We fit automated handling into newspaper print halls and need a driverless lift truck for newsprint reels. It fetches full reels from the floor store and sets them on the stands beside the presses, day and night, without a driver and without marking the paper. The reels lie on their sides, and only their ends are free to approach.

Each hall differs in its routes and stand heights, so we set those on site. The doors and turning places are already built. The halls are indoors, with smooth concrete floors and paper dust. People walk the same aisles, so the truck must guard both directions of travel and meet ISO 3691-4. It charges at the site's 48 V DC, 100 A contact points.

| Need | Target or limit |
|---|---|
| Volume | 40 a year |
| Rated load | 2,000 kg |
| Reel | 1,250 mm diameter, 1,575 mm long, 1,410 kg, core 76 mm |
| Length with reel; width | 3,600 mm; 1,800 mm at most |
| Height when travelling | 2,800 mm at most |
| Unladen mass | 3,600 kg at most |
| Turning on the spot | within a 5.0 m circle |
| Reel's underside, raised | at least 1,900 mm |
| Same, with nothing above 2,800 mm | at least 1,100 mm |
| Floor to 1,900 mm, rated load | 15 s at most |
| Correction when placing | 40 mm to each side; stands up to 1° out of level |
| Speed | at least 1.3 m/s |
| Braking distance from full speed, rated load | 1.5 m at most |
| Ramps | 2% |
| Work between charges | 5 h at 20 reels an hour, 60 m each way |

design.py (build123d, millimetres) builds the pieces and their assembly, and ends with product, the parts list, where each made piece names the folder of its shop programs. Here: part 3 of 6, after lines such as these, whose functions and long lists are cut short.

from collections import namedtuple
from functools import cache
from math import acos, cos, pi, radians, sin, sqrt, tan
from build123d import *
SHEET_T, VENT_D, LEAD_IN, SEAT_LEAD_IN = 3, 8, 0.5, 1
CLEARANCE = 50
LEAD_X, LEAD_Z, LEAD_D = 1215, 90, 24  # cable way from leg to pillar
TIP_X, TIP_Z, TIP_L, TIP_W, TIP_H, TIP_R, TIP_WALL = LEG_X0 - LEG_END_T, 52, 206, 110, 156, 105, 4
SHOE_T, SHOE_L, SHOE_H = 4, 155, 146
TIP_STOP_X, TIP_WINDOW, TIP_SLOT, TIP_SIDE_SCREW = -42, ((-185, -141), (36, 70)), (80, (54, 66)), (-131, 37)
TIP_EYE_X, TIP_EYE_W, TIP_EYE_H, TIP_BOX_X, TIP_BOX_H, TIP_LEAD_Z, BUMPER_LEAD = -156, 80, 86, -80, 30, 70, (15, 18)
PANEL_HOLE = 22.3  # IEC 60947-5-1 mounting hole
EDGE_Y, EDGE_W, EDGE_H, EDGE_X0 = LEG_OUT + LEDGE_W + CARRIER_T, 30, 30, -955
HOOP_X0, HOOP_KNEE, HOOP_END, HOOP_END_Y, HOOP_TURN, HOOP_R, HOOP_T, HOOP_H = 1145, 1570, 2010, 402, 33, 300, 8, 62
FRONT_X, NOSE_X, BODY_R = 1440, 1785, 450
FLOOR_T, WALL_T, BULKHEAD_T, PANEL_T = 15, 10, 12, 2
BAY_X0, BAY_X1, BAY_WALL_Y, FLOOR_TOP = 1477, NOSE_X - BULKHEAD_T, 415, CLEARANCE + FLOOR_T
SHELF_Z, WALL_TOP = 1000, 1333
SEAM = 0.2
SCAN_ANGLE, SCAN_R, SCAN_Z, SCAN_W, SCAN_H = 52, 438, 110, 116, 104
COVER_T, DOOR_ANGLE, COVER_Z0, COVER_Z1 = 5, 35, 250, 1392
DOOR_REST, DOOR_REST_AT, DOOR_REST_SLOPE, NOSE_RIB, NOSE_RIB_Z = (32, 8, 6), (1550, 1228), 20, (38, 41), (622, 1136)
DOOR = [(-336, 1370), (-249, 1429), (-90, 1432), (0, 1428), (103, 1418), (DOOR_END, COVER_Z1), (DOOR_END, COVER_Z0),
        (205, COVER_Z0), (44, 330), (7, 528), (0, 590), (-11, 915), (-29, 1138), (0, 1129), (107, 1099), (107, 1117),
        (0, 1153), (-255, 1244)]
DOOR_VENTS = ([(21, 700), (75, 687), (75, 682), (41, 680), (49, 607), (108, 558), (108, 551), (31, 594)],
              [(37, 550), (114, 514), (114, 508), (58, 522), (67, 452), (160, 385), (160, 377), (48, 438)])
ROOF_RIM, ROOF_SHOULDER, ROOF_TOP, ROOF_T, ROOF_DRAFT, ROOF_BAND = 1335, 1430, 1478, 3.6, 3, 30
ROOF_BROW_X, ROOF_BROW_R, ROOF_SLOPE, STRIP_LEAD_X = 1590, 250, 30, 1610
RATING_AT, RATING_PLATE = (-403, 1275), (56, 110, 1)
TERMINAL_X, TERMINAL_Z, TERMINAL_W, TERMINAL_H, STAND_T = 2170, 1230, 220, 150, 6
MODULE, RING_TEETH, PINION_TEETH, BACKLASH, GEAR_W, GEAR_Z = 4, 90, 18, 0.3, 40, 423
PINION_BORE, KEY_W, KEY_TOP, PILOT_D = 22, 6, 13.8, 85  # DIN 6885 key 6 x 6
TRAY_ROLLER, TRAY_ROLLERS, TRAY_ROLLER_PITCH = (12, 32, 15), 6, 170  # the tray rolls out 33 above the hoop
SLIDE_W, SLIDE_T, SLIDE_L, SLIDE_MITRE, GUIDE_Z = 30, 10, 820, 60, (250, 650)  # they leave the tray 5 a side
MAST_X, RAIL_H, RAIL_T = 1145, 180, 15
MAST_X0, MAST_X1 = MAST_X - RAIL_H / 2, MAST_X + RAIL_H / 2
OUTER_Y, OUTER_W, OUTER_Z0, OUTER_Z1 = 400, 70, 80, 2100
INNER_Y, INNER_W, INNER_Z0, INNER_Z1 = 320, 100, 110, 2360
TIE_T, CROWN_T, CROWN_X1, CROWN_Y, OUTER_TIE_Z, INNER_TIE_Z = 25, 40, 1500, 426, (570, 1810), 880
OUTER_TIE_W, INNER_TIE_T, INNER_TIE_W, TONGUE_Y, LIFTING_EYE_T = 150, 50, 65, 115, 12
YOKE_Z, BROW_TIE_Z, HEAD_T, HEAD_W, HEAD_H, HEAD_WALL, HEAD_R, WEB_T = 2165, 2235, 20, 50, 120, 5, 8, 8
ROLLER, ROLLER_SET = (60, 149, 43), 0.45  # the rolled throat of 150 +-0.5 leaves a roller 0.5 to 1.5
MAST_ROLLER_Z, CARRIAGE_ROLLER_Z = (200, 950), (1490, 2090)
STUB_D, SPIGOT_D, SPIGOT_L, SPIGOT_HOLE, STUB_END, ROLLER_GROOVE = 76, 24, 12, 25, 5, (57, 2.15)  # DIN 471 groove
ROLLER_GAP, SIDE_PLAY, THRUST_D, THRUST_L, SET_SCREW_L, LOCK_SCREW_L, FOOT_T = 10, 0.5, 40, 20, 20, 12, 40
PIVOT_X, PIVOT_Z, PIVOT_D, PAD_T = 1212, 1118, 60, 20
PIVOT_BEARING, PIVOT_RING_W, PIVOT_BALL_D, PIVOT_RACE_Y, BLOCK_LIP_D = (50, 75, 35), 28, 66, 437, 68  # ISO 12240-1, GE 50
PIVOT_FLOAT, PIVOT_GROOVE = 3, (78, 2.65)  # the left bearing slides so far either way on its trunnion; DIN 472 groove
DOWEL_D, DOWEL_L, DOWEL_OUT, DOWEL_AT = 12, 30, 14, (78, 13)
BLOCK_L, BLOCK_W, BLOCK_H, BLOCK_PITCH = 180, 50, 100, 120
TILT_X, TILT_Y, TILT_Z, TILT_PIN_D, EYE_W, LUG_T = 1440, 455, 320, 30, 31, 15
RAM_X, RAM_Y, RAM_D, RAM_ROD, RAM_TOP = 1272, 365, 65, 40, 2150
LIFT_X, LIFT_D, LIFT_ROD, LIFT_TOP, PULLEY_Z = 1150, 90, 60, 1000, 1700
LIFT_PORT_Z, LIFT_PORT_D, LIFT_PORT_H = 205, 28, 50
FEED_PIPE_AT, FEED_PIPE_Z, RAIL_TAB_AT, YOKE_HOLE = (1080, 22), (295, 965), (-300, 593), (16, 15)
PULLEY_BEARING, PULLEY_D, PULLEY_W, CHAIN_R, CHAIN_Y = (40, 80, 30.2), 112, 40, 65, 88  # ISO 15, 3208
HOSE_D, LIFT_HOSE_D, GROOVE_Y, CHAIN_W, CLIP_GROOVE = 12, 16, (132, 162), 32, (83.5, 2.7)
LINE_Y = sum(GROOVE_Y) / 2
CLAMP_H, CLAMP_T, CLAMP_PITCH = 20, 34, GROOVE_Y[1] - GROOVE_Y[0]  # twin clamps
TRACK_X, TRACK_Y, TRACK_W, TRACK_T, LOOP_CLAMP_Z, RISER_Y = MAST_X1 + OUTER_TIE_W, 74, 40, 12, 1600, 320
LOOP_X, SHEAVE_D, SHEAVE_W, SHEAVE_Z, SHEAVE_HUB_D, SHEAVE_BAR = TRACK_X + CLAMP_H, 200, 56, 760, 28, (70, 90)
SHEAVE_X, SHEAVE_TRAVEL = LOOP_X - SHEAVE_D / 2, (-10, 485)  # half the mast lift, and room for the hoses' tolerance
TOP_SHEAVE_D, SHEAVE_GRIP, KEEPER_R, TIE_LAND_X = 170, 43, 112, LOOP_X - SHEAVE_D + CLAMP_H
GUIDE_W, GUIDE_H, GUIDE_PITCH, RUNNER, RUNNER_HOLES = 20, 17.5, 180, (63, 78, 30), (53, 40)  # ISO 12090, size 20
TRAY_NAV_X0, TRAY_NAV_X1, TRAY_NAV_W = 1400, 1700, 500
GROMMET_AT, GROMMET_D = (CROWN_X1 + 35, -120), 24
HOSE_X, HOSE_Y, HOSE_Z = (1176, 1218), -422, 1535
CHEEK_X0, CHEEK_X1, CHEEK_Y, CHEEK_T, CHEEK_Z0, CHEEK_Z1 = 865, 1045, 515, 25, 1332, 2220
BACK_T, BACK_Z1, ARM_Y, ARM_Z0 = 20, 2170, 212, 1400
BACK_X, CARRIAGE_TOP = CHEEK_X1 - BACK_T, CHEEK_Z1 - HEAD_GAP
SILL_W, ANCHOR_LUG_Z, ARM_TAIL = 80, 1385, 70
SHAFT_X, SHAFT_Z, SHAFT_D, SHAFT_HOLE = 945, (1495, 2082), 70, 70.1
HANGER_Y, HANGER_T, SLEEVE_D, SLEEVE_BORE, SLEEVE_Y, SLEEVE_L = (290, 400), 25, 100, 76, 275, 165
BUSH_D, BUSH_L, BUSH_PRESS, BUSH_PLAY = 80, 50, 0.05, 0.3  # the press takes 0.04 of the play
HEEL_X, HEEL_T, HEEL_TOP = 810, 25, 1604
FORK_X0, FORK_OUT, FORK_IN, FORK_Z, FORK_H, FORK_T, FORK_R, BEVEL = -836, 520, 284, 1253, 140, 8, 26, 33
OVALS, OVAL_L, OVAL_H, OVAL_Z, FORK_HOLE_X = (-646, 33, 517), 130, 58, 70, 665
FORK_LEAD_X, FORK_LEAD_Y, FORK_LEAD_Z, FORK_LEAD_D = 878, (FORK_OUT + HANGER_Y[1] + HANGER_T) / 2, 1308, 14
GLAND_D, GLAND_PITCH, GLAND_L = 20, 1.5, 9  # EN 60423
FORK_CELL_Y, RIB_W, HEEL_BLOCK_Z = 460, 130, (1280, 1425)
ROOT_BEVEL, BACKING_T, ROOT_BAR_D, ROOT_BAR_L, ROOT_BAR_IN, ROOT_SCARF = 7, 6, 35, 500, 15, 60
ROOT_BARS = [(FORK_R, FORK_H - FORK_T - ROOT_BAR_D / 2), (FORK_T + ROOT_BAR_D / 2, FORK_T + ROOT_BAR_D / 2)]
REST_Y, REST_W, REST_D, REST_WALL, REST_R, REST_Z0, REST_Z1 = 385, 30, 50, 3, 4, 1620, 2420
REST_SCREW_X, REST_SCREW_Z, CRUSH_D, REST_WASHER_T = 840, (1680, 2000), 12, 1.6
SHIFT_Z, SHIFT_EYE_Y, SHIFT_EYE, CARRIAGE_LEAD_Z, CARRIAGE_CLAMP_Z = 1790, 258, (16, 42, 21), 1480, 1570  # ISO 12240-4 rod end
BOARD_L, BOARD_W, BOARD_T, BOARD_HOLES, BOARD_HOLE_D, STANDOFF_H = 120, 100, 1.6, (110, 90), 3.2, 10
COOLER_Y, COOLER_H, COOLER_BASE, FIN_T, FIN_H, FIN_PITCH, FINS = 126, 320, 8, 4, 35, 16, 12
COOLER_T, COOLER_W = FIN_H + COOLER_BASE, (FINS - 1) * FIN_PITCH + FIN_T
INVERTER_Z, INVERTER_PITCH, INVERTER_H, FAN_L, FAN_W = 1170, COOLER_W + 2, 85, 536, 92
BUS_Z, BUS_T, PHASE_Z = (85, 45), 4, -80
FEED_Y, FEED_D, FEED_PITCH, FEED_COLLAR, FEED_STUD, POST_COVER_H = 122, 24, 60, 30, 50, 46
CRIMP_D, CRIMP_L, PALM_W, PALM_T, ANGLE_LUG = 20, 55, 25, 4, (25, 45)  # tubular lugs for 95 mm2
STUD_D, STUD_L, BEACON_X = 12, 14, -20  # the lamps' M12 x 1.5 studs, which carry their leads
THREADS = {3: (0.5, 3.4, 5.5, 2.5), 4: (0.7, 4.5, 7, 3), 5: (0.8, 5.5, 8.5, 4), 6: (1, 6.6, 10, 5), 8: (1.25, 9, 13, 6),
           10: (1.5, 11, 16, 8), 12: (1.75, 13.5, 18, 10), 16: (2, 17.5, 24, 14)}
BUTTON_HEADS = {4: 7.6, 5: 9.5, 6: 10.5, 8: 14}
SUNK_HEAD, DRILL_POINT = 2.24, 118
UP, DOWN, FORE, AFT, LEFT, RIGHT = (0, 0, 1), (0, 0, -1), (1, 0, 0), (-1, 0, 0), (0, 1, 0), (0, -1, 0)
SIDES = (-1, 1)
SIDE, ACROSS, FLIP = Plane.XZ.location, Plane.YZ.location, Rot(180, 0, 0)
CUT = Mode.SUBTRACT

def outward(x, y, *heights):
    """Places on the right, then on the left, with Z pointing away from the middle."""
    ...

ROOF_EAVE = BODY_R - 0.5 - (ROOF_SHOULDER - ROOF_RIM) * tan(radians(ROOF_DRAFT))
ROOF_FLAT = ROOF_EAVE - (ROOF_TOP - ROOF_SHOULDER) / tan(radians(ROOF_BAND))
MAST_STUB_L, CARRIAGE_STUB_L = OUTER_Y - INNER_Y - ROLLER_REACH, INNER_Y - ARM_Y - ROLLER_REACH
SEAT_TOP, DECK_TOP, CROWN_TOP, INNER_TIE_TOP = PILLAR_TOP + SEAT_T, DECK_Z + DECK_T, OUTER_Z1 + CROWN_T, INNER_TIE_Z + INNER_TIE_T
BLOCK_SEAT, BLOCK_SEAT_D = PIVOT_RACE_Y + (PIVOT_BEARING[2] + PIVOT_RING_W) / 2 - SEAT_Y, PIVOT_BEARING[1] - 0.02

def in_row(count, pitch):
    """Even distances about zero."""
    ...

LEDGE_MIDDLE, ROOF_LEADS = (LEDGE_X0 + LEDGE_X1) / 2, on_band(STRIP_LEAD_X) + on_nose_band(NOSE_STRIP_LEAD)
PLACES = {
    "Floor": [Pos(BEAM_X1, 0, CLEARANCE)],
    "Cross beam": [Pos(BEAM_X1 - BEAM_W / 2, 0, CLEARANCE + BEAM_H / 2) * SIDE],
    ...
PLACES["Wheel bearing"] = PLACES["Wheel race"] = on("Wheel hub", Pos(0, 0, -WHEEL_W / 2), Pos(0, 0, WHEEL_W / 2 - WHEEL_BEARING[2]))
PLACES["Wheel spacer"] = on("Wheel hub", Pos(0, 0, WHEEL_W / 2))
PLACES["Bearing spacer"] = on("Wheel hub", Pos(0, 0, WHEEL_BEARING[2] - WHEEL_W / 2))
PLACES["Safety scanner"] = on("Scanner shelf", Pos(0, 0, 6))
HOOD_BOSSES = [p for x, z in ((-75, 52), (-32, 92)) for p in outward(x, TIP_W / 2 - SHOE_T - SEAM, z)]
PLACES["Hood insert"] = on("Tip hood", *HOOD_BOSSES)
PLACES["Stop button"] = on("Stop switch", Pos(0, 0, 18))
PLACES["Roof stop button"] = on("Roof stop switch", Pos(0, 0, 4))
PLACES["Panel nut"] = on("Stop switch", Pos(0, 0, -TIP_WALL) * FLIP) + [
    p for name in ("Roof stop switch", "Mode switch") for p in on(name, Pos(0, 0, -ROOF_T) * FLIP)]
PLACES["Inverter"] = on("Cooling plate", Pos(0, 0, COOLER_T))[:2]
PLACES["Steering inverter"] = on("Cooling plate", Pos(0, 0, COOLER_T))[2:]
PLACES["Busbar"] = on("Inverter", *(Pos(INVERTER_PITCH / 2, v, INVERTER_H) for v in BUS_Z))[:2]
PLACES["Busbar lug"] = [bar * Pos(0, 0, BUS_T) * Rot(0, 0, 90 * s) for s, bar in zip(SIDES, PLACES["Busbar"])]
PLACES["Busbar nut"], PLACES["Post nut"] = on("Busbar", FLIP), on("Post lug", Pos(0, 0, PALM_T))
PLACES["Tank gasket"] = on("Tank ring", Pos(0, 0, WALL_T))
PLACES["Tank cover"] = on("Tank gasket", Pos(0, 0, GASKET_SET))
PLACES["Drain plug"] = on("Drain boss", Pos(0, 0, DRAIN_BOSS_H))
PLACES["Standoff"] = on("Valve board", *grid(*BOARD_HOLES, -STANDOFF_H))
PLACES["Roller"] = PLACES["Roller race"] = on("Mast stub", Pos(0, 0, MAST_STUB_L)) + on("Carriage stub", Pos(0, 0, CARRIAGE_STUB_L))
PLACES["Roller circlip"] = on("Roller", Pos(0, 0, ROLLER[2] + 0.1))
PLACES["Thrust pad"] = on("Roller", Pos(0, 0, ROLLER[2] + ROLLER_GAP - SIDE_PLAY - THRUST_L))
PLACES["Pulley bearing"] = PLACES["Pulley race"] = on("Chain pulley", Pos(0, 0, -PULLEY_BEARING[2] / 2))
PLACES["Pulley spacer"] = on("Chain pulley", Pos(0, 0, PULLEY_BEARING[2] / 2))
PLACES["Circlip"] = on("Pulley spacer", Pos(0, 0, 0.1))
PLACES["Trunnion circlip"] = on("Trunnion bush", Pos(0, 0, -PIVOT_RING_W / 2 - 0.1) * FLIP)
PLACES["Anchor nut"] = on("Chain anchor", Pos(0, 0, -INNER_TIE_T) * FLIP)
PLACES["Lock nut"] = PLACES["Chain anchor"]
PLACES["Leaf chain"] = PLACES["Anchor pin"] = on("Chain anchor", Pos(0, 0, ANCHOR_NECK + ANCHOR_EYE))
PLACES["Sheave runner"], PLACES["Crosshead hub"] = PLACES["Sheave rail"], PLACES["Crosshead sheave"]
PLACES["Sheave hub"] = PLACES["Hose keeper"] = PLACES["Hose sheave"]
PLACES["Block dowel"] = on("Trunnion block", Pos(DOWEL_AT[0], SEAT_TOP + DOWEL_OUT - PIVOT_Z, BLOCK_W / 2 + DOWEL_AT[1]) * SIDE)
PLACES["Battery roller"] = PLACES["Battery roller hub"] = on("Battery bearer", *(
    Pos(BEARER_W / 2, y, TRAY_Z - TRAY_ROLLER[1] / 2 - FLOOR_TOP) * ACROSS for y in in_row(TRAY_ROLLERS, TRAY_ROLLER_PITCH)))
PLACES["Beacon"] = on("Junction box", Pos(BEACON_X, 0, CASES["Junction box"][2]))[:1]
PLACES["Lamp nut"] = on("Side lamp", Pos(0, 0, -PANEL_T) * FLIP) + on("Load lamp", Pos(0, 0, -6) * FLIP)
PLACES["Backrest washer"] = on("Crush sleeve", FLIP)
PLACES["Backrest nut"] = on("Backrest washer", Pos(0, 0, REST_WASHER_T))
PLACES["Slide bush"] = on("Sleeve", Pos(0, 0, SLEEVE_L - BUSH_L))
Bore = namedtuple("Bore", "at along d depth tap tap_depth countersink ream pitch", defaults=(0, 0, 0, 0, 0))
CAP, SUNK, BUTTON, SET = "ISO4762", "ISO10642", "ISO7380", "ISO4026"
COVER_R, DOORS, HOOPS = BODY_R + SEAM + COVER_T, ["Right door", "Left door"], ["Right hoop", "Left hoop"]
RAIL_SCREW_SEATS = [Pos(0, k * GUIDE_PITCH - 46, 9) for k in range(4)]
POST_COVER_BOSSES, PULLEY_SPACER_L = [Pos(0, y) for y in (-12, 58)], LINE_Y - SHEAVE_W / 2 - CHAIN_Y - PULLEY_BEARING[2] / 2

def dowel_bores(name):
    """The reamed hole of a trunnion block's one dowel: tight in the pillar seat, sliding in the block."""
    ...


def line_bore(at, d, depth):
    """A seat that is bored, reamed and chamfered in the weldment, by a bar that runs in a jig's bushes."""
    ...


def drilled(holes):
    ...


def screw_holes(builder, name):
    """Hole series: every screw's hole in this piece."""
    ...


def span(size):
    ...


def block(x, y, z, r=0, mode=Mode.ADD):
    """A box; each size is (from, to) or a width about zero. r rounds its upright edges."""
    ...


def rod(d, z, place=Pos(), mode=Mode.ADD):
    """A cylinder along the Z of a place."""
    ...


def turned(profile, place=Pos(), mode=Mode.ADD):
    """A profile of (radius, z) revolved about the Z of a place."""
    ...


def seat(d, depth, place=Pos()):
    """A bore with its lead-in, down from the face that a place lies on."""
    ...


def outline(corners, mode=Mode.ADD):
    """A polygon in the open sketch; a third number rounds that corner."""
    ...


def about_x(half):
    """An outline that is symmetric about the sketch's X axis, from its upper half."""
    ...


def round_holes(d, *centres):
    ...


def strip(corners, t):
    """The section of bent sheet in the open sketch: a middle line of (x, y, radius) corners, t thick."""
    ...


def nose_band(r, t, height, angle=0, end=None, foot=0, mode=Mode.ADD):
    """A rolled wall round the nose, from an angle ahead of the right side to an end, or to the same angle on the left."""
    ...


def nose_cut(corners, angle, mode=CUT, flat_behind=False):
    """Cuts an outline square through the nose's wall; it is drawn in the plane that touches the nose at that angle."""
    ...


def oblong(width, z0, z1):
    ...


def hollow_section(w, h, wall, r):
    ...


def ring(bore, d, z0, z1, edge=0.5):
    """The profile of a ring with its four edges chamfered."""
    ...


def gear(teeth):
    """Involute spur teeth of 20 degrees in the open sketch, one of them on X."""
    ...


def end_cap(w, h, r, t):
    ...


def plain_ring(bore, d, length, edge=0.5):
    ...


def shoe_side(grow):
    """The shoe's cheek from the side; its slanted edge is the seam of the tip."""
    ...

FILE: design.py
def make_tip_hood():
    rebate = TIP_W / 2 - SHOE_T - SEAM
    with BuildPart() as hood:
        with BuildSketch(Plane.XZ):
            outline([(-0.5, 0), (-0.5, TIP_H), (-TIP_L, TIP_H, TIP_R), (-TIP_L, 0)])
        extrude(amount=TIP_W / 2, both=True)
        fillet([e for e in hood.edges() if abs(e.center().Y) > 1 and e.center().Z > 1 and e.center().X < -1], 6)
        with BuildSketch(Plane.XZ):
            outline([(0, TIP_WALL), (0, TIP_H - TIP_WALL), (TIP_WALL - TIP_L, TIP_H - TIP_WALL, TIP_R - TIP_WALL), (TIP_WALL - TIP_L, TIP_WALL)])
        extrude(amount=rebate - 3, both=True, mode=CUT)
        for s in SIDES:
            with BuildSketch(Plane.XZ.offset(s * rebate)):
                shoe_side(0.6)
            extrude(amount=s * 10, mode=CUT)
        block((-2.5 * SHOE_T, 0), TIP_W, (0, SHOE_H + 0.6), mode=CUT)
        for place in HOOD_BOSSES:
            rod(12, (-9.5, 0), place)
            rod(5, (-9.5, 0), place, CUT)
        for place in outward(TIP_SIDE_SCREW[0], TIP_EYE_W / 2, TIP_SIDE_SCREW[1]):  # they bear on the scanner
            rod(12, (0, 9), place)
        block(TIP_WINDOW[0], TIP_W, TIP_WINDOW[1], mode=CUT)
        block((-TIP_L, 10 - TIP_L), *TIP_SLOT, mode=CUT)
        rod(PANEL_HOLE, (TIP_H - 10, TIP_H), Pos(TIP_STOP_X, 0), CUT)
        rod(10, 12, Pos(-TIP_L, *BUMPER_LEAD) * ACROSS, CUT)  # bumper lead
        rod(10, (TIP_R - 10, TIP_R + 1), Pos(TIP_R - TIP_L, 0, TIP_H - TIP_R) * Rot(0, -30, 0), CUT)  # lamp lead
        screw_holes(hood, "Tip hood")
    return hood.part


def hoop_line(offset):
    """Knee and corner of the right hoop, that far outside its outer face."""
    knee, end = HOOP_KNEE - HOOP_X0 + offset * tan(radians(HOOP_TURN / 2)), HOOP_END - HOOP_X0 + offset
    return (knee, -offset, HOOP_R + offset), (end, (end - knee) * tan(radians(HOOP_TURN)) - offset, 2.5 * HOOP_T + offset)


def make_right_hoop():
    knee, corner = hoop_line(-HOOP_T / 2)
    with BuildPart() as hoop:
        with BuildSketch():
            strip([(0, knee[1]), knee, corner, (corner[0], EDGE_Y - HOOP_END_Y)], HOOP_T)
        extrude(amount=HOOP_H)
        rod(VENT_D, 2 * HOOP_T, Pos(LEAD_X - HOOP_X0, 0, LEAD_Z - CLEARANCE) * SIDE, CUT)
        screw_holes(hoop, "Right hoop")
    return hoop.part


def other_hand(part):
    with BuildPart() as image:
        mirror(part, Plane.XZ)
    return image.part


def make_left_hoop():
    return other_hand(make_right_hoop())


# ---------------------------------------------------------------- covers; doors and nose are cut flat and draped hot over a form

def make_rating_plate():
    return flat_plate("Rating plate", *RATING_PLATE, 3)


def make_side_panel():
    length, height = BAY_X1 - FRONT_X - 0.5, WALL_TOP - SHELF_Z + WALL_T
    with BuildPart() as panel:
        with BuildSketch():
            outline([(0.5, -4), (253, -4, 4), (253, -76, 4), (length, -76), (length, height), (-4, height), (-4, 84), (0.5, 84)])
            round_holes(STUD_D + 0.5, (65, 127))  # lamp stud
        extrude(amount=PANEL_T)
        screw_holes(panel, "Side panel")
    return panel.part


@cache
def make_right_door():
    r = COVER_R - COVER_T / 2
    with BuildPart() as door:
        with BuildSketch():
            strip([(-BODY_R, -r), (r, -r, r), (r, 10)], COVER_T)
        extrude(amount=ROOF_TOP)
        nose_cut(DOOR, 0, Mode.INTERSECT, flat_behind=True)
        for vent in DOOR_VENTS:
            nose_cut(vent, 0)
        screw_holes(door, "Right door")
    return door.part


def make_left_door():
    return other_hand(make_right_door())


def make_nose_cover():
    window = TERMINAL_Z - COVER_Z0
    with BuildPart() as cover:
        nose_band(COVER_R - COVER_T, COVER_T, COVER_Z1 - COVER_Z0, DOOR_ANGLE + 0.5)
        nose_cut(oblong(TERMINAL_W + 10, window - TERMINAL_H / 2 - 3, window + TERMINAL_H / 2 + 3), 90)
        for angle in (SCAN_ANGLE, 180 - SCAN_ANGLE):
            for k in range(6):
                nose_cut(oblong(130, 265 + 22 * k, 275 + 22 * k), angle)  # air inlets
        for angle in (60, 120):
            for k in range(11):
                nose_cut(oblong(130, 850 + 22 * k, 860 + 22 * k), angle)  # air outlets, up to the roof's rim
        screw_holes(cover, "Nose cover")
    return cover.part


def make_nose_rib():
    """Stiffens the cover's edge beside a door."""
    with BuildPart() as rib:
        nose_band(COVER_R, COVER_T, NOSE_RIB_Z[1] - NOSE_RIB_Z[0], *NOSE_RIB)
    return rib.part


def over_brow(section, ahead, down):
    """Sweeps a section that stands at the roof's brow ahead, and back over the brow and down the slope."""
    brow = Axis((ROOF_BROW_X - NOSE_X, 0, ROOF_TOP - ROOF_RIM - ROOF_BROW_R), RIGHT)
    extrude(section, ahead, dir=FORE)
    revolve(section, brow, ROOF_SLOPE)
    extrude(section.rotate(brow, ROOF_SLOPE), down, dir=(-cos(radians(ROOF_SLOPE)), 0, -sin(radians(ROOF_SLOPE))))


def roof_body(inset, below=0):
    """The roof's outer shape, or the one that lies an inset within it, down to so far below the rim."""
    draft, band, low = radians(ROOF_DRAFT), radians(ROOF_BAND), -90
    mitre = (pi / 2 - draft - band) / 2
    eave = (ROOF_EAVE - inset * sin(band + mitre) / cos(mitre), ROOF_SHOULDER - ROOF_RIM - inset * cos(band + mitre) / cos(mitre))
    top = ROOF_TOP - ROOF_RIM - inset
    half = [(eave[0] + (eave[1] - low) * tan(draft), low), (*eave, 25 - inset), (ROOF_FLAT - inset * tan(band / 2), top, 50 - inset)]
    back = Plane((FRONT_X - NOSE_X, 0, 0), z_dir=(cos(draft), 0, -sin(draft))).offset(inset)
    with BuildPart() as body:
        with BuildSketch(Plane.YZ.offset(ROOF_BROW_X - NOSE_X), mode=Mode.PRIVATE) as section:
            outline([*half, *((-c[0], *c[1:]) for c in reversed(half))])
        over_brow(section.sketch, NOSE_X - ROOF_BROW_X, 200)
        with BuildSketch(Plane.YZ):
            outline([(0, low), *half, (0, top)])
        revolve(axis=Axis((0, 0, 0), DOWN), revolution_arc=180)
        split(bisect_by=Plane.XY.offset(-below))
        split(bisect_by=back)
        fillet([e for e in body.faces().sort_by(Axis.X)[0].edges() if e.center().Z > 1 - below], 12 - inset)
    return body.part


def make_roof():
    with BuildPart() as roof:
        add(roof_body(0))
        add(roof_body(ROOF_T, 1), mode=CUT)
        for place in PLACES["Roof stop switch"] + PLACES["Mode switch"]:
            rod(PANEL_HOLE, 20, PLACES["Roof"][0].inverse() * place, CUT)
        for place in ROOF_LEADS:
            rod(VENT_D, 20, PLACES["Roof"][0].inverse() * place, CUT)  # light strips' leads
        for place in PLACES["Roof washer"]:
            rod(THREADS[6][1], 20, PLACES["Roof"][0].inverse() * place, CUT)
    return roof.part


# ---------------------------------------------------------------- fittings in the housing

def make_pinion():
    with BuildPart() as pinion:
        with BuildSketch() as section:
            gear(PINION_TEETH)
            fillet([v for v in section.vertices() if Vector(v).length < MODULE * (PINION_TEETH / 2 - 1.2)], 0.42 * MODULE)
            Circle(PINION_BORE / 2, mode=CUT)
            Rectangle(KEY_TOP, KEY_W, align=(Align.MIN, Align.CENTER), mode=CUT)
        extrude(amount=GEAR_W)
        for end in (Pos(), Pos(0, 0, GEAR_W) * FLIP):
            turned([(0, 0), (PINION_BORE / 2 + LEAD_IN, 0), (0, PINION_BORE / 2 + LEAD_IN)], end, CUT)
    return pinion.part


def make_pinion_washer():
    with BuildPart() as washer:
        rod(30, (0, SHEET_T))
        rod(THREADS[8][1], (0, SHEET_T), mode=CUT)
    return washer.part


def flat_plate(name, length, width, t, r):
    with BuildPart() as plate:
        block(length, width, (0, t), r)
        screw_holes(plate, name)
    return plate.part

def make_cooling_plate():
    """A finned extrusion; its fins stand on the bulkhead and make ducts over the fan."""
    with BuildPart() as sink:
        with BuildSketch(Plane.XZ.offset(INVERTER_Z - SHELF_Z)) as section:
            outline(oblong(COOLER_W, FIN_H, COOLER_T))
            with GridLocations(FIN_PITCH, 0, FINS, 1):
                Rectangle(FIN_T, FIN_H, align=(Align.CENTER, Align.MIN))
            fillet(section.vertices(), 1)
        extrude(amount=-COOLER_H)
        screw_holes(sink, "Cooling plate")
    return sink.part


def make_busbar():
    with BuildPart() as bar:
        block(INVERTER_PITCH + 30, PALM_W, (0, BUS_T), 4)
        rod(THREADS[10][1], (0, BUS_T), mode=CUT)  # for the main cable's lug
        screw_holes(bar, "Busbar")
    return bar.part


def make_post_cover():
    """Shuts each post's stud and lug in a chamber of its own."""
    ends, depth = (-26, CRIMP_L + 20), POST_COVER_H - SHEET_T
    with BuildPart() as cover:
        block(FEED_PITCH + 50, ends, (0, POST_COVER_H), 8)
        for s in SIDES:
            block(tuple(sorted((2 * s, (FEED_PITCH / 2 + 22) * s))), (ends[0] + SHEET_T, ends[1] - SHEET_T), (0, depth), 5, CUT)
            block(((s * FEED_PITCH - CRIMP_D) / 2, (s * FEED_PITCH + CRIMP_D) / 2), (0, ends[1]), (0, depth - SHEET_T), mode=CUT)
        for place in POST_COVER_BOSSES:
            rod(12, (0, POST_COVER_H), place)
        screw_holes(cover, "Post cover")
    return cover.part


def make_battery_slide():
    """Guides the tray's side; its mitred ends lead in a tray that comes 15 aside."""
    end, lead = SLIDE_L / 2, SLIDE_T * tan(radians(SLIDE_MITRE))
    with BuildPart() as slide:
        with BuildSketch(Plane.YZ):
            outline([(-end, 0), (end, 0), (end - lead, SLIDE_T), (lead - end, SLIDE_T)])
        extrude(amount=SLIDE_W / 2, both=True)
    return slide.part


def make_battery_keeper():
    return flat_plate("Battery keeper", 220, (-30, 75), 6, 5)


def make_terminal_stand():
    mid = STAND_T / 2
    with BuildPart() as stand:
        with BuildSketch():
            strip([(-60, mid), (-mid, mid, 3 * mid), (-mid, TERMINAL_Z - SHELF_Z + 65)], STAND_T)
        extrude(amount=80, both=True)
        rod(30, 4 * STAND_T, Pos(0, TERMINAL_Z - SHELF_Z) * ACROSS, CUT)
        screw_holes(stand, "Terminal stand")
    return stand.part


def make_valve_board():
    """CAN node that switches the valve coils, the lamps and the fan."""
    with BuildPart() as board:
        with BuildSketch():
            Rectangle(BOARD_L, BOARD_W)
            with GridLocations(*BOARD_HOLES, 2, 2):
                Circle(BOARD_HOLE_D / 2, mode=CUT)
        extrude(amount=BOARD_T)
    return board.part


# ---------------------------------------------------------------- mast

def mast_rail(name, flange, length, spigots):
    """A rolled mast channel with its back on Y = 0 and holes that locate the stubs; no root radii"""
    with BuildPart() as rail:
        with BuildSketch():
            outline(oblong(RAIL_H, 0, flange))
            outline(oblong(RAIL_H - 2 * RAIL_T, RAIL_T, flange), CUT)
        extrude(amount=length)
        for z in spigots:
            rod(SPIGOT_HOLE, (-RAIL_T, 0), Pos(0, 0, z) * SIDE, CUT)
        screw_holes(rail, name)
    return rail.part


def make_outer_rail():
    return mast_rail("Outer rail", OUTER_W, OUTER_Z1 - OUTER_Z0, [TILT_Z - OUTER_Z0])


def make_inner_rail():
    return mast_rail("Inner rail", INNER_W, INNER_Z1 - INNER_Z0, [z - INNER_Z0 for z in MAST_ROLLER_Z])


def make_mast_foot():
    h, back = RAIL_H / 2, RAM_X - MAST_X + RAM_D / 2
    with BuildPart() as foot:
        with BuildSketch():
            outline(about_x([(h - 30, 240, 60), (-h, OUTER_Y - OUTER_W - 10), (-h, OUTER_Y + 10), (back, OUTER_Y + 10, 20)]))
        extrude(amount=TIE_T)
        screw_holes(foot, "Mast foot")
    return foot.part


def make_outer_tie():
    with BuildPart() as tie:
        with BuildSketch():
            outline(about_x([(OUTER_TIE_W - 55, OUTER_Y, 25), (-60, OUTER_Y), (-60, CROWN_Y + 4), (OUTER_TIE_W, CROWN_Y + 4, 15)]))
        extrude(amount=CROWN_T)
        screw_holes(tie, "Outer tie")
    return tie.part


def make_crown_web():
    with BuildPart() as web:
        with BuildSketch():
            strip(about_x([(55, CROWN_Y - WEB_T / 2), (OUTER_TIE_W - 7, CROWN_Y - WEB_T / 2, 16)]), WEB_T)
        extrude(amount=OUTER_Z1 - OUTER_TIE_Z[1] - CROWN_T)
    return web.part


def make_crown():
    """Top plate of the outer mast: it guides the rams and leaves the roller tracks open."""
    track, throat = RAIL_H / 2 - RAIL_T + 2, INNER_Y + 4
    with BuildPart() as crown:
        with BuildSketch():
            outline(about_x([(190, throat, 10), (RAM_X - MAST_X + 18, throat), (RAM_X - MAST_X + 18, RAM_Y), (RAM_X - MAST_X - 18, RAM_Y),
                             (RAM_X - MAST_X - 18, throat), (track, throat), (track, OUTER_Y - RAIL_T + 2), (5, OUTER_Y - RAIL_T + 2),
                             (5, CROWN_Y, 8), (CROWN_X1 - MAST_X, CROWN_Y, 15)]))
            round_holes(RAM_D + 1, *((RAM_X - MAST_X, s * RAM_Y) for s in SIDES))
        extrude(amount=CROWN_T)
        screw_holes(crown, "Crown")
    return crown.part


def make_lifting_eye():
    with BuildPart() as eye:
        with BuildSketch():
            outline([(-72, 0), (-22, 0), (-22, 28, 20), (22, 28, 20), (22, 0), (72, 0), (72, 5), (40, 16, 30), (0, 60, 36), (-40, 16, 30), (-72, 5)])
        extrude(amount=LIFTING_EYE_T)
    return eye.part


def make_trunnion_pad():
    with BuildPart() as pad:
        with BuildSketch():
            outline([(-75, -160, 8), (10, -160, 8), (80, -60, 20), (80, 200, 8), (-75, 200, 8)])
            round_holes(PIVOT_D + 0.3, (0, 0))
        extrude(amount=PAD_T)
    return pad.part


def make_trunnion():
    r, journal = PIVOT_D / 2, PIVOT_BEARING[0] / 2 - 0.015
    collar, end = PIVOT_RACE_Y - PIVOT_FLOAT - OUTER_Y, PIVOT_RACE_Y + PIVOT_BEARING[2] + PIVOT_FLOAT - OUTER_Y
    with BuildPart() as pin:
        turned([(0, 0), (r - 6, 0), (r, 6), (r, collar), (journal, collar), (journal, end - 1), (journal - 1, end), (0, end)])  # welded from behind
        screw_holes(pin, "Trunnion")
    return pin.part


def make_trunnion_block():
    """Its spherical bearing takes up what the weldments are out of line; the right one alone locates the mast sideways"""
    foot = SEAT_TOP - PIVOT_Z
    with BuildPart() as bearing:
        block(BLOCK_L, (foot, foot + BLOCK_H), (0, BLOCK_W))
        rod(BLOCK_LIP_D, (0, BLOCK_W), mode=CUT)
        seat(BLOCK_SEAT_D, BLOCK_SEAT, FLIP)
        rod(PIVOT_GROOVE[0], (-PIVOT_GROOVE[1], 0), Pos(0, 0, BLOCK_SEAT - PIVOT_RING_W), CUT)
        screw_holes(bearing, "Trunnion block")
        drilled(dowel_bores("Trunnion block"))
    return bearing.part


def stub(collar_d, collar, d, length):
    """A weld-on pin: spigot, collar and journal"""
    s, c, r, end = SPIGOT_D / 2, collar_d / 2, d / 2, collar + length
    turned([(0, -SPIGOT_L), (s - 1, -SPIGOT_L), (s, 1 - SPIGOT_L), (s, 0), (c, 0), (c, collar), (r, collar), (r, end - 1), (r - 1, end), (0, end)])


def pad_bores(collar):
    """The set screws' thread under a thrust pad, and the way to it through the stub's spigot."""
    floor, tapped = collar + ROLLER[2] + STUB_END - THRUST_L, SET_SCREW_L + LOCK_SCREW_L
    return [Bore(Vector(0, 0, floor), Vector(DOWN), 10.2, tapped + 10, 12, tapped + 3),
            Bore(Vector(0, 0, -SPIGOT_L), Vector(UP), THREADS[12][1], floor + SPIGOT_L - tapped)]


def roller_stub(collar):
    face = Pos(0, 0, collar + ROLLER[2])
    with BuildPart() as pin:
        stub(STUB_D, collar, ROLLER[0] + 0.02, ROLLER[2] + STUB_END)
        turned([(r / 2, z) for r, z in ((ROLLER_GROOVE[0], 0), (STUB_D, 0), (STUB_D, ROLLER_GROOVE[1]), ROLLER_GROOVE)], face, CUT)
        rod(THRUST_D, (STUB_END - THRUST_L, STUB_END), face, CUT)
        drilled(pad_bores(collar))
    return pin.part


def make_mast_stub():
    return roller_stub(MAST_STUB_L)


def make_carriage_stub():
    return roller_stub(CARRIAGE_STUB_L)


def make_tilt_stub():
    with BuildPart() as pin:
        stub(60, TILT_Y - EYE_W / 2 - OUTER_Y, TILT_PIN_D - 0.06, EYE_W)
        screw_holes(pin, "Tilt stub")
    return pin.part


def make_tilt_pin():
    r, head, length = TILT_PIN_D / 2 - 0.03, 20, EYE_W + 2 * LUG_T + 0.5
    with BuildPart() as pin:
        turned([(0, -length), (r - 1, -length), (r, 2 - length), (r, 0), (head, 0), (head, 4), (head - 2, 6), (0, 6)])
        screw_holes(pin, "Tilt pin")
    return pin.part


def make_thrust_pad():
    """Slides in its stub's socket and on the channel's greased web"""
    r = THRUST_D / 2 - 0.1
    with BuildPart() as pad:
        turned([(0, 0), (r - 1, 0), (r, 1), (r, THRUST_L - 1.5), (r - 1.5, THRUST_L), (0, THRUST_L)])
    return pad.part


def make_hose_bracket():
    with BuildPart() as bracket:
        with BuildSketch():
            outline([(-40, -20, 8), (40, -20, 8), (40, -OUTER_Y - HOSE_Y), (-40, -OUTER_Y - HOSE_Y)])
            round_holes(18.5, *((x - sum(HOSE_X) / 2, 0) for x in HOSE_X))
        extrude(amount=6)
    return bracket.part


def make_laser_tray():
    half = TRAY_NAV_W / 2
    with BuildPart() as tray:
        with BuildSketch():
            strip([(-half, -30), (-half, -1.5, 5.5), (half, -1.5, 5.5), (half, -30)], SHEET_T)
        extrude(amount=TRAY_NAV_X1 - TRAY_NAV_X0)
        rod(GROMMET_D, 10, PLACES["Laser tray"][0].inverse() * PLACES["Grommet"][0], CUT)
        screw_holes(tray, "Laser tray")
    return tray.part


def make_sheave_track():
    """Spans the outer ties and carries one hose sheave's rail"""
    return flat_plate("Sheave track", TRACK_W, (OUTER_TIE_Z[0], OUTER_TIE_Z[1] + CROWN_T), TRACK_T, 0)


def make_clamp_bar():
    """Carries the fixed ends of the hose loops"""
    return flat_plate("Clamp bar", (-LINE_Y - 30, RISER_Y + 30), TRACK_W, TRACK_T, 0)


def make_sheave_bar():
    """Each sheave has its own, which keeps its loops taut by its weight; it rises half as far as the inner mast"""
    back = TRACK_X - RUNNER[2] - SHEAVE_X
    with BuildPart() as bar:
        block((back - SHEAVE_BAR[0], back), SHEAVE_BAR[1], (-KEEPER_R, 30))
        screw_holes(bar, "Sheave bar")
    return bar.part


def make_hose_keeper():
    """Lies 3 from a sheave's rims, so that a slack line stays in its groove"""
    r = KEEPER_R + SHEET_T / 2
    knee = r * tan(radians(22.5))
    with BuildPart() as keeper:
        with BuildSketch():
            strip([(-r, 20), (-r, -knee, 5.5), (-knee, -r, 5.5), (knee, -r, 5.5), (r, -knee, 5.5), (r, 20)], SHEET_T)
        extrude(amount=SHEAVE_W / 2 - 1, both=True)
        block(TRACK_W, (-KEEPER_R - SHEET_T, -KEEPER_R), (-SHEAVE_W / 2 - SHEAVE_BAR[1], 0))
        screw_holes(keeper, "Hose keeper")
    return keeper.part


def make_inner_foot():
    """Carries the lift cylinder's 53 kN into the webs and flanges of both rails"""
    front, rear = MAST_X0 + RAIL_T + SEAM - LIFT_X, MAST_X1 - RAIL_T - SEAM - LIFT_X
    web, tips = INNER_Y - RAIL_T, INNER_Y - INNER_W - 1
    with BuildPart() as foot:
        with BuildSketch():
            outline(about_x([(-47, 130), (front, 200), (front, web), (rear, web), (rear, tips), (150, tips, 20)]))
        extrude(amount=FOOT_T)
        screw_holes(foot, "Inner foot")
    return foot.part


def make_inner_tie():
    """A bar behind the inner rails, with a tongue for the chain anchors; the lift cylinder's port passes its keyhole"""
    back, land, eye = MAST_X1 - LIFT_X, TIE_LAND_X - LIFT_X, LIFT_D / 2 + 21
    with BuildPart() as tie:
        with BuildSketch():
            outline(about_x([(0, eye), (35, eye, 10), (35, TONGUE_Y, 15), (land, TONGUE_Y, 3), (land, LINE_Y + 33), (back, LINE_Y + 53),
                             (back, INNER_Y - 5), (back + INNER_TIE_W, INNER_Y - 5, 20)]))
            Circle(eye)
            round_holes(LIFT_D + 2, (0, 0))
            SlotCenterPoint((CHAIN_R / 2, 0), (CHAIN_R, 0), LIFT_PORT_D + 8, mode=CUT)
        extrude(amount=INNER_TIE_T)
        for s in SIDES:
            rod(THREADS[16][1], (0, INNER_TIE_T), Pos(CHAIN_R, s * CHAIN_Y), CUT)
        screw_holes(tie, "Inner tie")
    return tie.part


def yoke_bores():
    """They locate the yoke in the welding jig."""
    return [Bore((RAM_X - MAST_X1, s * OUTER_Y, CROWN_T / 2), (0, -s, 0), *YOKE_HOLE) for s in SIDES]


def make_ram_yoke():
    with BuildPart() as yoke:
        with BuildSketch():  # the crosshead's sheaves go in past its notch
            outline(about_x([(10, LINE_Y + 33), (0, LINE_Y + 53), (0, OUTER_Y, 8), (75, OUTER_Y, 8)]))
        extrude(amount=CROWN_T)
        drilled(yoke_bores())
        screw_holes(yoke, "Ram yoke")
    return yoke.part


def make_rail_tab():
    with BuildPart() as tab:
        with BuildSketch():
            outline([(-20, 0, 2), (-20, -12), (10, -54), (20, -54, 2), (20, 0, 2)])
        extrude(amount=STAND_T)
    return tab.part


def make_brow_tie():
    with BuildPart() as tie:
        with BuildSketch():
            outline(about_x([(70, INNER_Y - INNER_W, 30), (0, INNER_Y - INNER_W), (0, INNER_Y - 2), (140, INNER_Y - 2, 20)]))
        extrude(amount=TIE_T)
    return tie.part


def make_head_plate():
    return flat_plate("Head plate", (-25, 120), 2 * INNER_Y + 10, HEAD_T, 8)


def make_head_beam():
    with BuildPart() as beam:
        with BuildSketch():
            hollow_section(HEAD_W, HEAD_H, HEAD_WALL, HEAD_R)
        extrude(amount=INNER_Y - 5, both=True)
        rod(VENT_D, (0, HEAD_H), SIDE, CUT)  # vent
    return beam.part


def make_head_cap():
    return end_cap(HEAD_W, HEAD_H, HEAD_R, 5)


def make_chain_pulley():
    """Flanged for a 19.05 mm leaf chain, with a DIN 472 groove"""
    bore, b, w, r = PULLEY_BEARING[1] / 2 - 0.01, PULLEY_BEARING[2] / 2, PULLEY_W / 2, PULLEY_D / 2
    rim, c, clip_r, clip_z = r + 12, CHAIN_W / 2, CLIP_GROOVE[0] / 2, b + CLIP_GROOVE[1]
    with BuildPart() as pulley:
        turned([(bore - 4, -w), (rim, -w), (rim, -c), (r, -c), (r, c), (rim, c), (rim, w + 2), (bore + 1, w + 2), (bore, w + 1),
                (bore, clip_z), (clip_r, clip_z), (clip_r, b), (bore, b), (bore, -b), (bore - 4, -b)])
    return pulley.part


def make_pulley_spacer():
    """Between a chain pulley's inner ring and the hub of the hose sheave beside it"""
    return plain_ring(12.5, 50, PULLEY_SPACER_L)


def make_pulley_axle():
    r, end = PULLEY_BEARING[0] / 2 - 0.01, CHAIN_Y + PULLEY_BEARING[2] / 2 - 0.5
    with BuildPart() as axle:
        turned(about_x([(0, end), (r - 1, end), (r, end - 1)]))
        screw_holes(axle, "Pulley axle")
    return axle.part


# ---------------------------------------------------------------- carriage and cradle

SHAFT_BORES = [line_bore((SHAFT_X - CHEEK_X0, z - CHEEK_Z0, CHEEK_T), SHAFT_HOLE, CHEEK_T + 3) for z in SHAFT_Z]
BUSH_BORE = line_bore((0, 0, SLEEVE_L), BUSH_D, BUSH_L)


def make_carriage_back():
    """The cheeks butt on it; between them it rises to the top plate."""
    wide, step, top = CHEEK_Y + CHEEK_T, BACK_Z1 - CHEEK_Z0, CARRIAGE_TOP - CHEEK_Z0
    half = [(wide, 0), (wide, step), (CHEEK_Y, step), (CHEEK_Y, top)]
    with BuildPart() as back:
        with BuildSketch():
            outline([*half, *((-y, z) for y, z in reversed(half))])
            with Locations(*((s * 345, SHIFT_Z - CHEEK_Z0 - 20) for s in SIDES)):
                RectangleRounded(220, 420, 50, mode=CUT)
            with Locations(*((s * LINE_Y, CARRIAGE_LEAD_Z - CHEEK_Z0) for s in SIDES)):
                RectangleRounded(56, 60, 20, mode=CUT)  # hoses and cable
        extrude(amount=BACK_T)
        screw_holes(back, "Carriage back")
    return back.part


def make_carriage_cheek():
    """The shafts' holes are bored after welding, by one bar through both cheeks."""
    w, h, step = BACK_X - CHEEK_X0, CHEEK_Z1 - CHEEK_Z0, BACK_Z1 - CHEEK_Z0
    with BuildPart() as cheek:
        with BuildSketch():
            outline([(25, 0), (w, 0), (w, step), (w + BACK_T, step), (w, h), (0, h, 5), (0, 32)])
        extrude(amount=CHEEK_T)
        drilled(SHAFT_BORES)
        screw_holes(cheek, "Carriage cheek")
    return cheek.part


def make_carriage_top():
    with BuildPart() as top:
        block((0, BACK_X - CHEEK_X0), 2 * CHEEK_Y, (0, LUG_T))
    return top.part


def make_carriage_sill():
    with BuildPart() as sill:
        block((0, SILL_W), 2 * CHEEK_Y, (0, BACK_T))
    return sill.part


def make_roller_arm():
    front, height = CHEEK_X1 - MAST_X, BACK_Z1 - ARM_Z0
    with BuildPart() as arm:
        with BuildSketch():
            outline([(front, 0), (ARM_TAIL, 0, 40), (ARM_TAIL, height, 40), (front, height)])
        extrude(amount=TIE_T)
        for z in CARRIAGE_ROLLER_Z:
            rod(SPIGOT_HOLE, (0, TIE_T), Pos(0, z - ARM_Z0), CUT)
    return arm.part


def make_anchor_lug():
    with BuildPart() as lug:
        with BuildSketch():
            outline(about_x([(CHEEK_X1 - LIFT_X + CHAIN_R, 27), (26, 27, 12)]))
        extrude(amount=INNER_TIE_T)
        rod(THREADS[16][1], (0, INNER_TIE_T), mode=CUT)
    return lug.part


def make_guide_shaft():
    with BuildPart() as shaft:
        rod(SHAFT_D, 2 * (CHEEK_Y + CHEEK_T) - 1)
        chamfer(shaft.edges().filter_by(GeomType.CIRCLE), LEAD_IN)
    return shaft.part


def make_shaft_cover():
    return flat_plate("Shaft cover", 105, 85, WALL_T, 6)


def heel_bores():
    """For the forks' leads, and for their root bars, which are plug welded from behind."""
    holes = [(FORK_LEAD_Y, FORK_LEAD_Z - FORK_Z, FORK_LEAD_D), *((FORK_OUT - y, z, ROOT_BAR_D + 0.2) for y, z in ROOT_BARS)]
    return [Bore((s * y, z, HEEL_T), DOWN, d, HEEL_T + 2) for s in SIDES for y, z, d in holes]


def make_heel_plate():
    h = HEEL_TOP - FORK_Z
    with BuildPart() as heel:
        with BuildSketch():
            outline([(-FORK_OUT, 0), (FORK_OUT, 0), (FORK_OUT, h, 5), (-FORK_OUT, h, 5)])
        extrude(amount=HEEL_T)
        drilled(heel_bores())
        screw_holes(heel, "Heel plate")
    return heel.part


def make_heel_rib():
    with BuildPart() as rib:
        with BuildSketch():
            outline(about_x([(0, FORK_OUT), (BACK_T, FORK_OUT), (RIB_W - 24, HANGER_Y[1] + HANGER_T + 8, 30), (RIB_W, HANGER_Y[0] + HANGER_T, 100)]))
        extrude(amount=LUG_T)
    return rib.part


def make_heel_block():
    """Doubles the heel plate between a fork's crest and the outer hanger"""
    with BuildPart() as pad:
        block(FORK_OUT - HANGER_Y[1] - HANGER_T, (0, HEEL_BLOCK_Z[1] - HEEL_BLOCK_Z[0]), (0, BACK_T))
        rod(GLAND_D, (0, BACK_T), Pos(0, FORK_LEAD_Z - HEEL_BLOCK_Z[0]), CUT)  # the elbow gland turns clear of rib and hanger
    return pad.part


def make_shift_lug():
    with BuildPart() as lug:
        with BuildSketch():
            outline(about_x([(-22, 24, 12), (HANGER_Y[0] - SHIFT_EYE_Y, 36)]))
        extrude(amount=HANGER_T)
        screw_holes(lug, "Shift lug")
    return lug.part


def make_hanger():
    """Carries the heel plate from both guide shafts"""
    shaft, step, top = SHAFT_X - HEEL_X, HEEL_TOP - FORK_Z, SHAFT_Z[1] - FORK_Z + 75
    sill, back, front = BACK_X - SILL_W - HEEL_X - 8, shaft + 73, REST_R + SHEET_T + 3
    with BuildPart() as hanger:
        with BuildSketch():
            outline([(HEEL_T, LUG_T), (sill, LUG_T), (sill, 122, 40), (back, 180, 60), (back, top, 60), (front, top, 20), (front, step + 45),
                     (HEEL_T, step + 18, 30)])
            round_holes(SLEEVE_D + 0.4, *((shaft, z - FORK_Z) for z in SHAFT_Z))
            round_holes(26, (FORK_LEAD_X - HEEL_X, FORK_LEAD_Z - FORK_Z))
            with Locations(*(((front + back) / 2, SHIFT_Z - FORK_Z + s * 120) for s in SIDES)):
                SlotOverall(150, 90, rotation=90, mode=CUT)
        extrude(amount=HANGER_T)
        for z in REST_SCREW_Z:
            rod(THREADS[8][1], (0, HANGER_T), Pos(REST_SCREW_X - HEEL_X, z - FORK_Z), CUT)
    return hanger.part


def make_sleeve():
    """One bush at its outer end, so that a bent shaft can't cock in it; the seat is bored in line after welding"""
    with BuildPart() as sleeve:
        rod(SLEEVE_D, (0, SLEEVE_L))
        rod(SLEEVE_BORE, (0, SLEEVE_L), mode=CUT)
        drilled([BUSH_BORE])
    return sleeve.part


def make_fork_sole():
    with BuildPart() as sole:
        block((0, HEEL_X - FORK_X0), FORK_OUT - FORK_IN, (0, FORK_T))
        chamfer(sole.faces().sort_by(Axis.X)[-1].edges().sort_by(Axis.Z)[0], ROOT_BEVEL)
        screw_holes(sole, "Fork sole")
    return sole.part


@cache
def make_right_saddle():
    """Outer wall and bevel of a fork, pressed from one plate."""
    bevel, r = radians(BEVEL), FORK_R - FORK_T / 2
    apex = FORK_H - FORK_R + r * tan((pi / 2 + bevel) / 2)
    toe = FORK_T + FORK_T / 2 * cos(bevel)
    with BuildPart() as saddle:
        with BuildSketch(Plane.YZ):
            strip([(FORK_T / 2, FORK_T), (FORK_T / 2, apex, r), (FORK_T / 2 + (apex - toe) / tan(bevel), toe)], FORK_T)
        extrude(amount=HEEL_X - FORK_X0)
        for end, size in ((-1, ROOT_BEVEL), (0, 2)):  # for the root weld, and at the tip to spare the paper
            chamfer(saddle.faces().sort_by(Axis.X)[end].edges().filter_by(GeomType.CIRCLE).sort_by(SortBy.RADIUS)[-1], size)
        with BuildSketch(Plane.XZ):
            with Locations(*((x - FORK_X0, OVAL_Z) for x in OVALS)):
                SlotOverall(OVAL_L, OVAL_H)
            with Locations((FORK_HOLE_X - FORK_X0, OVAL_Z)):
                Circle(8)
        extrude(amount=-FORK_T, mode=CUT)
    return saddle.part


def make_left_saddle():
    return other_hand(make_right_saddle())


def make_root_bar():
    """Welded along the saddle before the sole closes the fork; its end runs out in a scarf"""
    with BuildPart() as bar:
        rod(ROOT_BAR_D, (-ROOT_BAR_IN, ROOT_BAR_L + ROOT_BAR_D))
        split(bisect_by=Plane(Pos(0, 0, ROOT_BAR_L) * Rot(0, -ROOT_SCARF, 0)), keep=Keep.BOTTOM)
    return bar.part


def make_root_backing():
    """Tacked to the heel plate; it locates a fork and backs its root weld between the bars"""
    wall, bevel = FORK_T + SEAM, radians(BEVEL)

    def under_bevel(y):
        return y, FORK_H - FORK_R + (FORK_R - wall - (y - FORK_R) * sin(bevel)) / cos(bevel)

    with BuildPart() as plate:
        with BuildSketch():
            outline([(wall, 46), (32, 46), (46, 32), (46, wall), (205, wall), under_bevel(205), under_bevel(46), (46, 108), (32, 94), (wall, 94)])
            round_holes(FORK_LEAD_D, (FORK_OUT - FORK_LEAD_Y, FORK_LEAD_Z - FORK_Z))
        extrude(amount=BACKING_T / 2, both=True)
    return plate.part


def make_heel_cheek():
    h = HEEL_TOP - FORK_Z
    with BuildPart() as cheek:
        with BuildSketch():
            outline([(-25, 4), (25, 4, 8), (48, 35, 20), (48, FORK_H, 40), (12, h), (-4, h), (-14, h - 110), (0, FORK_H + 10, 20),
                     (-25, FORK_H - 22, 22)])
        extrude(amount=WALL_T)
    return cheek.part


def make_backrest_post():
    with BuildPart() as post:
        with BuildSketch():
            hollow_section(REST_D, REST_W, REST_WALL, REST_R)
        extrude(amount=REST_Z1 - 6 - REST_Z0)
        for z in REST_SCREW_Z:
            rod(CRUSH_D + 0.2, REST_W, Pos(REST_SCREW_X - HEEL_X - REST_D / 2, 0, z - REST_Z0) * SIDE, CUT)
    return post.part


def make_backrest_bar():
    with BuildPart() as bar:
        with BuildSketch():
            RectangleRounded(REST_D, 2 * REST_Y + REST_W, 4)
            round_holes(STUD_D + 0.5, (0, PLACES["Load lamp"][0].position.Y))
        extrude(amount=6)
    return bar.part


def make_backrest_sheet():
    with BuildPart() as sheet:
        with BuildSketch():
            Rectangle(2 * REST_Y - REST_W, REST_Z1 - 6 - REST_Z0, align=(Align.CENTER, Align.MIN))
            round_holes(24, (0, PLACES["Load photocell"][0].position.Z - REST_Z0))
            round_holes(32, (SHIFT_EYE_Y, SHIFT_Z - REST_Z0))  # way in for the shift rod's screw
        extrude(amount=3)
        screw_holes(sheet, "Backrest sheet")
    return sheet.part


# ---------------------------------------------------------------- bought: screws, bearings, wheels

@cache
def make_screw(standard, d, length):
    r, key = d / 2, THREADS[d][3] * {CAP: 1, SET: 0.6}.get(standard, 0.8)
    if standard == CAP:
        head = THREADS[d][2] / 2
        top, crown = d, [(r, 0), (head, 0), (head, 0.9 * d), (0.9 * head, d)]
    elif standard == BUTTON:
        head = BUTTON_HEADS[d] / 2
        top, crown = 0.55 * d, [(r, 0), (head, 0), (head, 0.1 * d), (0.8 * head, 0.35 * d), (0.5 * head, 0.55 * d)]
    elif standard == SET:
        top, crown = 0, [(r, 0)]
    else:
        top, crown = 0, [(r, r - SUNK_HEAD * r), (SUNK_HEAD * r, 0)]
    with BuildPart() as screw:
        turned([(0, -length), (r - 0.5, -length), (r, 0.5 - length), *crown, (0, top)])
        with BuildSketch(Plane.XY.offset(top)):
            RegularPolygon(key / 2, 6, major_radius=False)
        extrude(amount=-(0.55 if standard == CAP else 0.4) * d, mode=CUT)
    return screw.part


def hexagon(flats, z):
    with BuildSketch(Plane.XY.offset(z[0])) as section:
        RegularPolygon(flats / 2, 6, major_radius=False, rotation=30)
    extrude(section.sketch, z[1] - z[0])


def make_nut(d, flats, height, collar=0):
    with BuildPart() as nut:
        with BuildSketch():
            RegularPolygon(flats / 2, 6, major_radius=False)
            Circle(d / 2, mode=CUT)
        extrude(amount=height)
        if collar:
            turned([(d / 2, height), (0.47 * flats, height), (0.4 * flats, height + collar), (d / 2, height + collar)])
    return nut.part


def make_hood_insert():
    with BuildPart() as insert:
        rod(5, (-8, 0))
        rod(4, (-8, 0), mode=CUT)
    return insert.part


def make_inner_ring(bore, d, width):
    return plain_ring(bore, (2 * bore + d) / 3, width, 1)


def make_outer_ring(bore, d, width):
    """With the rolling elements and seals, which stand back from its faces."""
    a, b, c = (2 * bore + d) / 6 + 0.04, (bore + 3 * d) / 8, d / 2
    with BuildPart() as outer:
        turned([(a, 1), (b, 1), (b, 0), (c - 1, 0), (c, 1), (c, width - 1), (c - 1, width), (b, width), (b, width - 1), (a, width - 1)])
    return outer.part


def make_circlip(bore, d, t):
    with BuildPart() as clip:
        turned(ring(bore, d, 0, t, 0.2))
        block((0, d), 14, (0, t), mode=CUT)
    return clip.part


def make_trunnion_bush():
    with BuildPart() as bush:
        turned(ring(PIVOT_BEARING[0], PIVOT_BEARING[1], *span(PIVOT_RING_W), 1))
        Sphere(PIVOT_BALL_D / 2 + 0.05, mode=CUT)
    return bush.part

def make_trunnion_race():
    with BuildPart() as race:
        turned(ring(*PIVOT_BEARING[:2], *span(PIVOT_BEARING[2])))
        Sphere(PIVOT_BALL_D / 2, mode=Mode.INTERSECT)
    return race.part


def spool(bore, d, z, rim):
    """The fixed part of a roller: a sleeve with a side washer at each end."""
    z0, z1 = span(z)
    with BuildPart() as hub:
        rod(d, z)
        for end in (z0, z1 - 1.5):
            rod(rim, (end, end + 1.5))
        rod(bore + 0.05, z, mode=CUT)
    return hub.part


def spool_room(d, z, rim):
    z0, z1 = span(z)
    rod(d + 0.08, z, mode=CUT)
    for end in (z0, z1 - 1.6):
        rod(rim + 1, (end, end + 1.6), mode=CUT)


TRAY_ROLLER_HUB, SHEAVE_HUB = (18, (0, TRAY_ROLLER[2]), 23), (SHEAVE_HUB_D, SHEAVE_W, SHEAVE_HUB_D + 10)


def make_battery_roller():
    with BuildPart() as roller:
        rod(TRAY_ROLLER[1], (0.5, TRAY_ROLLER[2] - 0.5))
        spool_room(*TRAY_ROLLER_HUB)
    return roller.part


def make_hose_sheave(d, hose_d):
    r = hose_d / 2
    root, rim, half = d / 2 - r, d / 2 + r + 1, r + 2
    with BuildPart() as sheave:
        rod(2 * rim, SHEAVE_W - 2)
        for z in in_row(2, CLAMP_PITCH):
            turned([(root, z - half, r), (rim, z - half), (rim, z + half), (root, z + half, r)], mode=CUT)
        spool_room(*SHEAVE_HUB)
    return sheave.part


def make_sheave_hub():
    with BuildPart() as hub:
        add(spool(12, *SHEAVE_HUB))
        rod(20, (SHEAVE_GRIP - SHEAVE_W / 2, SHEAVE_W), mode=CUT)
    return hub.part


def rail_profile(grow, ends, mode=Mode.ADD):
    block(GUIDE_W + 2 * grow, ends, (0, 9 + grow), mode=mode)
    block(GUIDE_W - 5 + 2 * grow, ends, (0, GUIDE_H), mode=mode)
    block(GUIDE_W + 2 * grow, ends, (13 - grow, GUIDE_H + grow), mode=mode)


def make_sheave_rail():
    low, high = SHEAVE_TRAVEL[0] - RUNNER[1] / 2, SHEAVE_TRAVEL[1] + RUNNER[1] / 2
    with BuildPart() as rail:
        rail_profile(0, (low, high))
        for end in (low - 10, high):
            block(GUIDE_W + 10, (end, end + 10), (0, GUIDE_H + 5))  # end stops
        for place in RAIL_SCREW_SEATS:
            rod(9.5, (0, GUIDE_H), place, CUT)
        screw_holes(rail, "Sheave rail")
    return rail.part


def make_sheave_runner():
    width, length, height = RUNNER
    with BuildPart() as runner:
        block(width, length, (height - 10, height))
        block(42, length, (4.5, height))
        rail_profile(0.04, length, CUT)
        screw_holes(runner, "Sheave runner")
    return runner.part


def make_block_dowel():
    with BuildPart() as dowel:
        rod(DOWEL_D, (0, DOWEL_L))
        chamfer(dowel.edges().filter_by(GeomType.CIRCLE), 1)
    return dowel.part
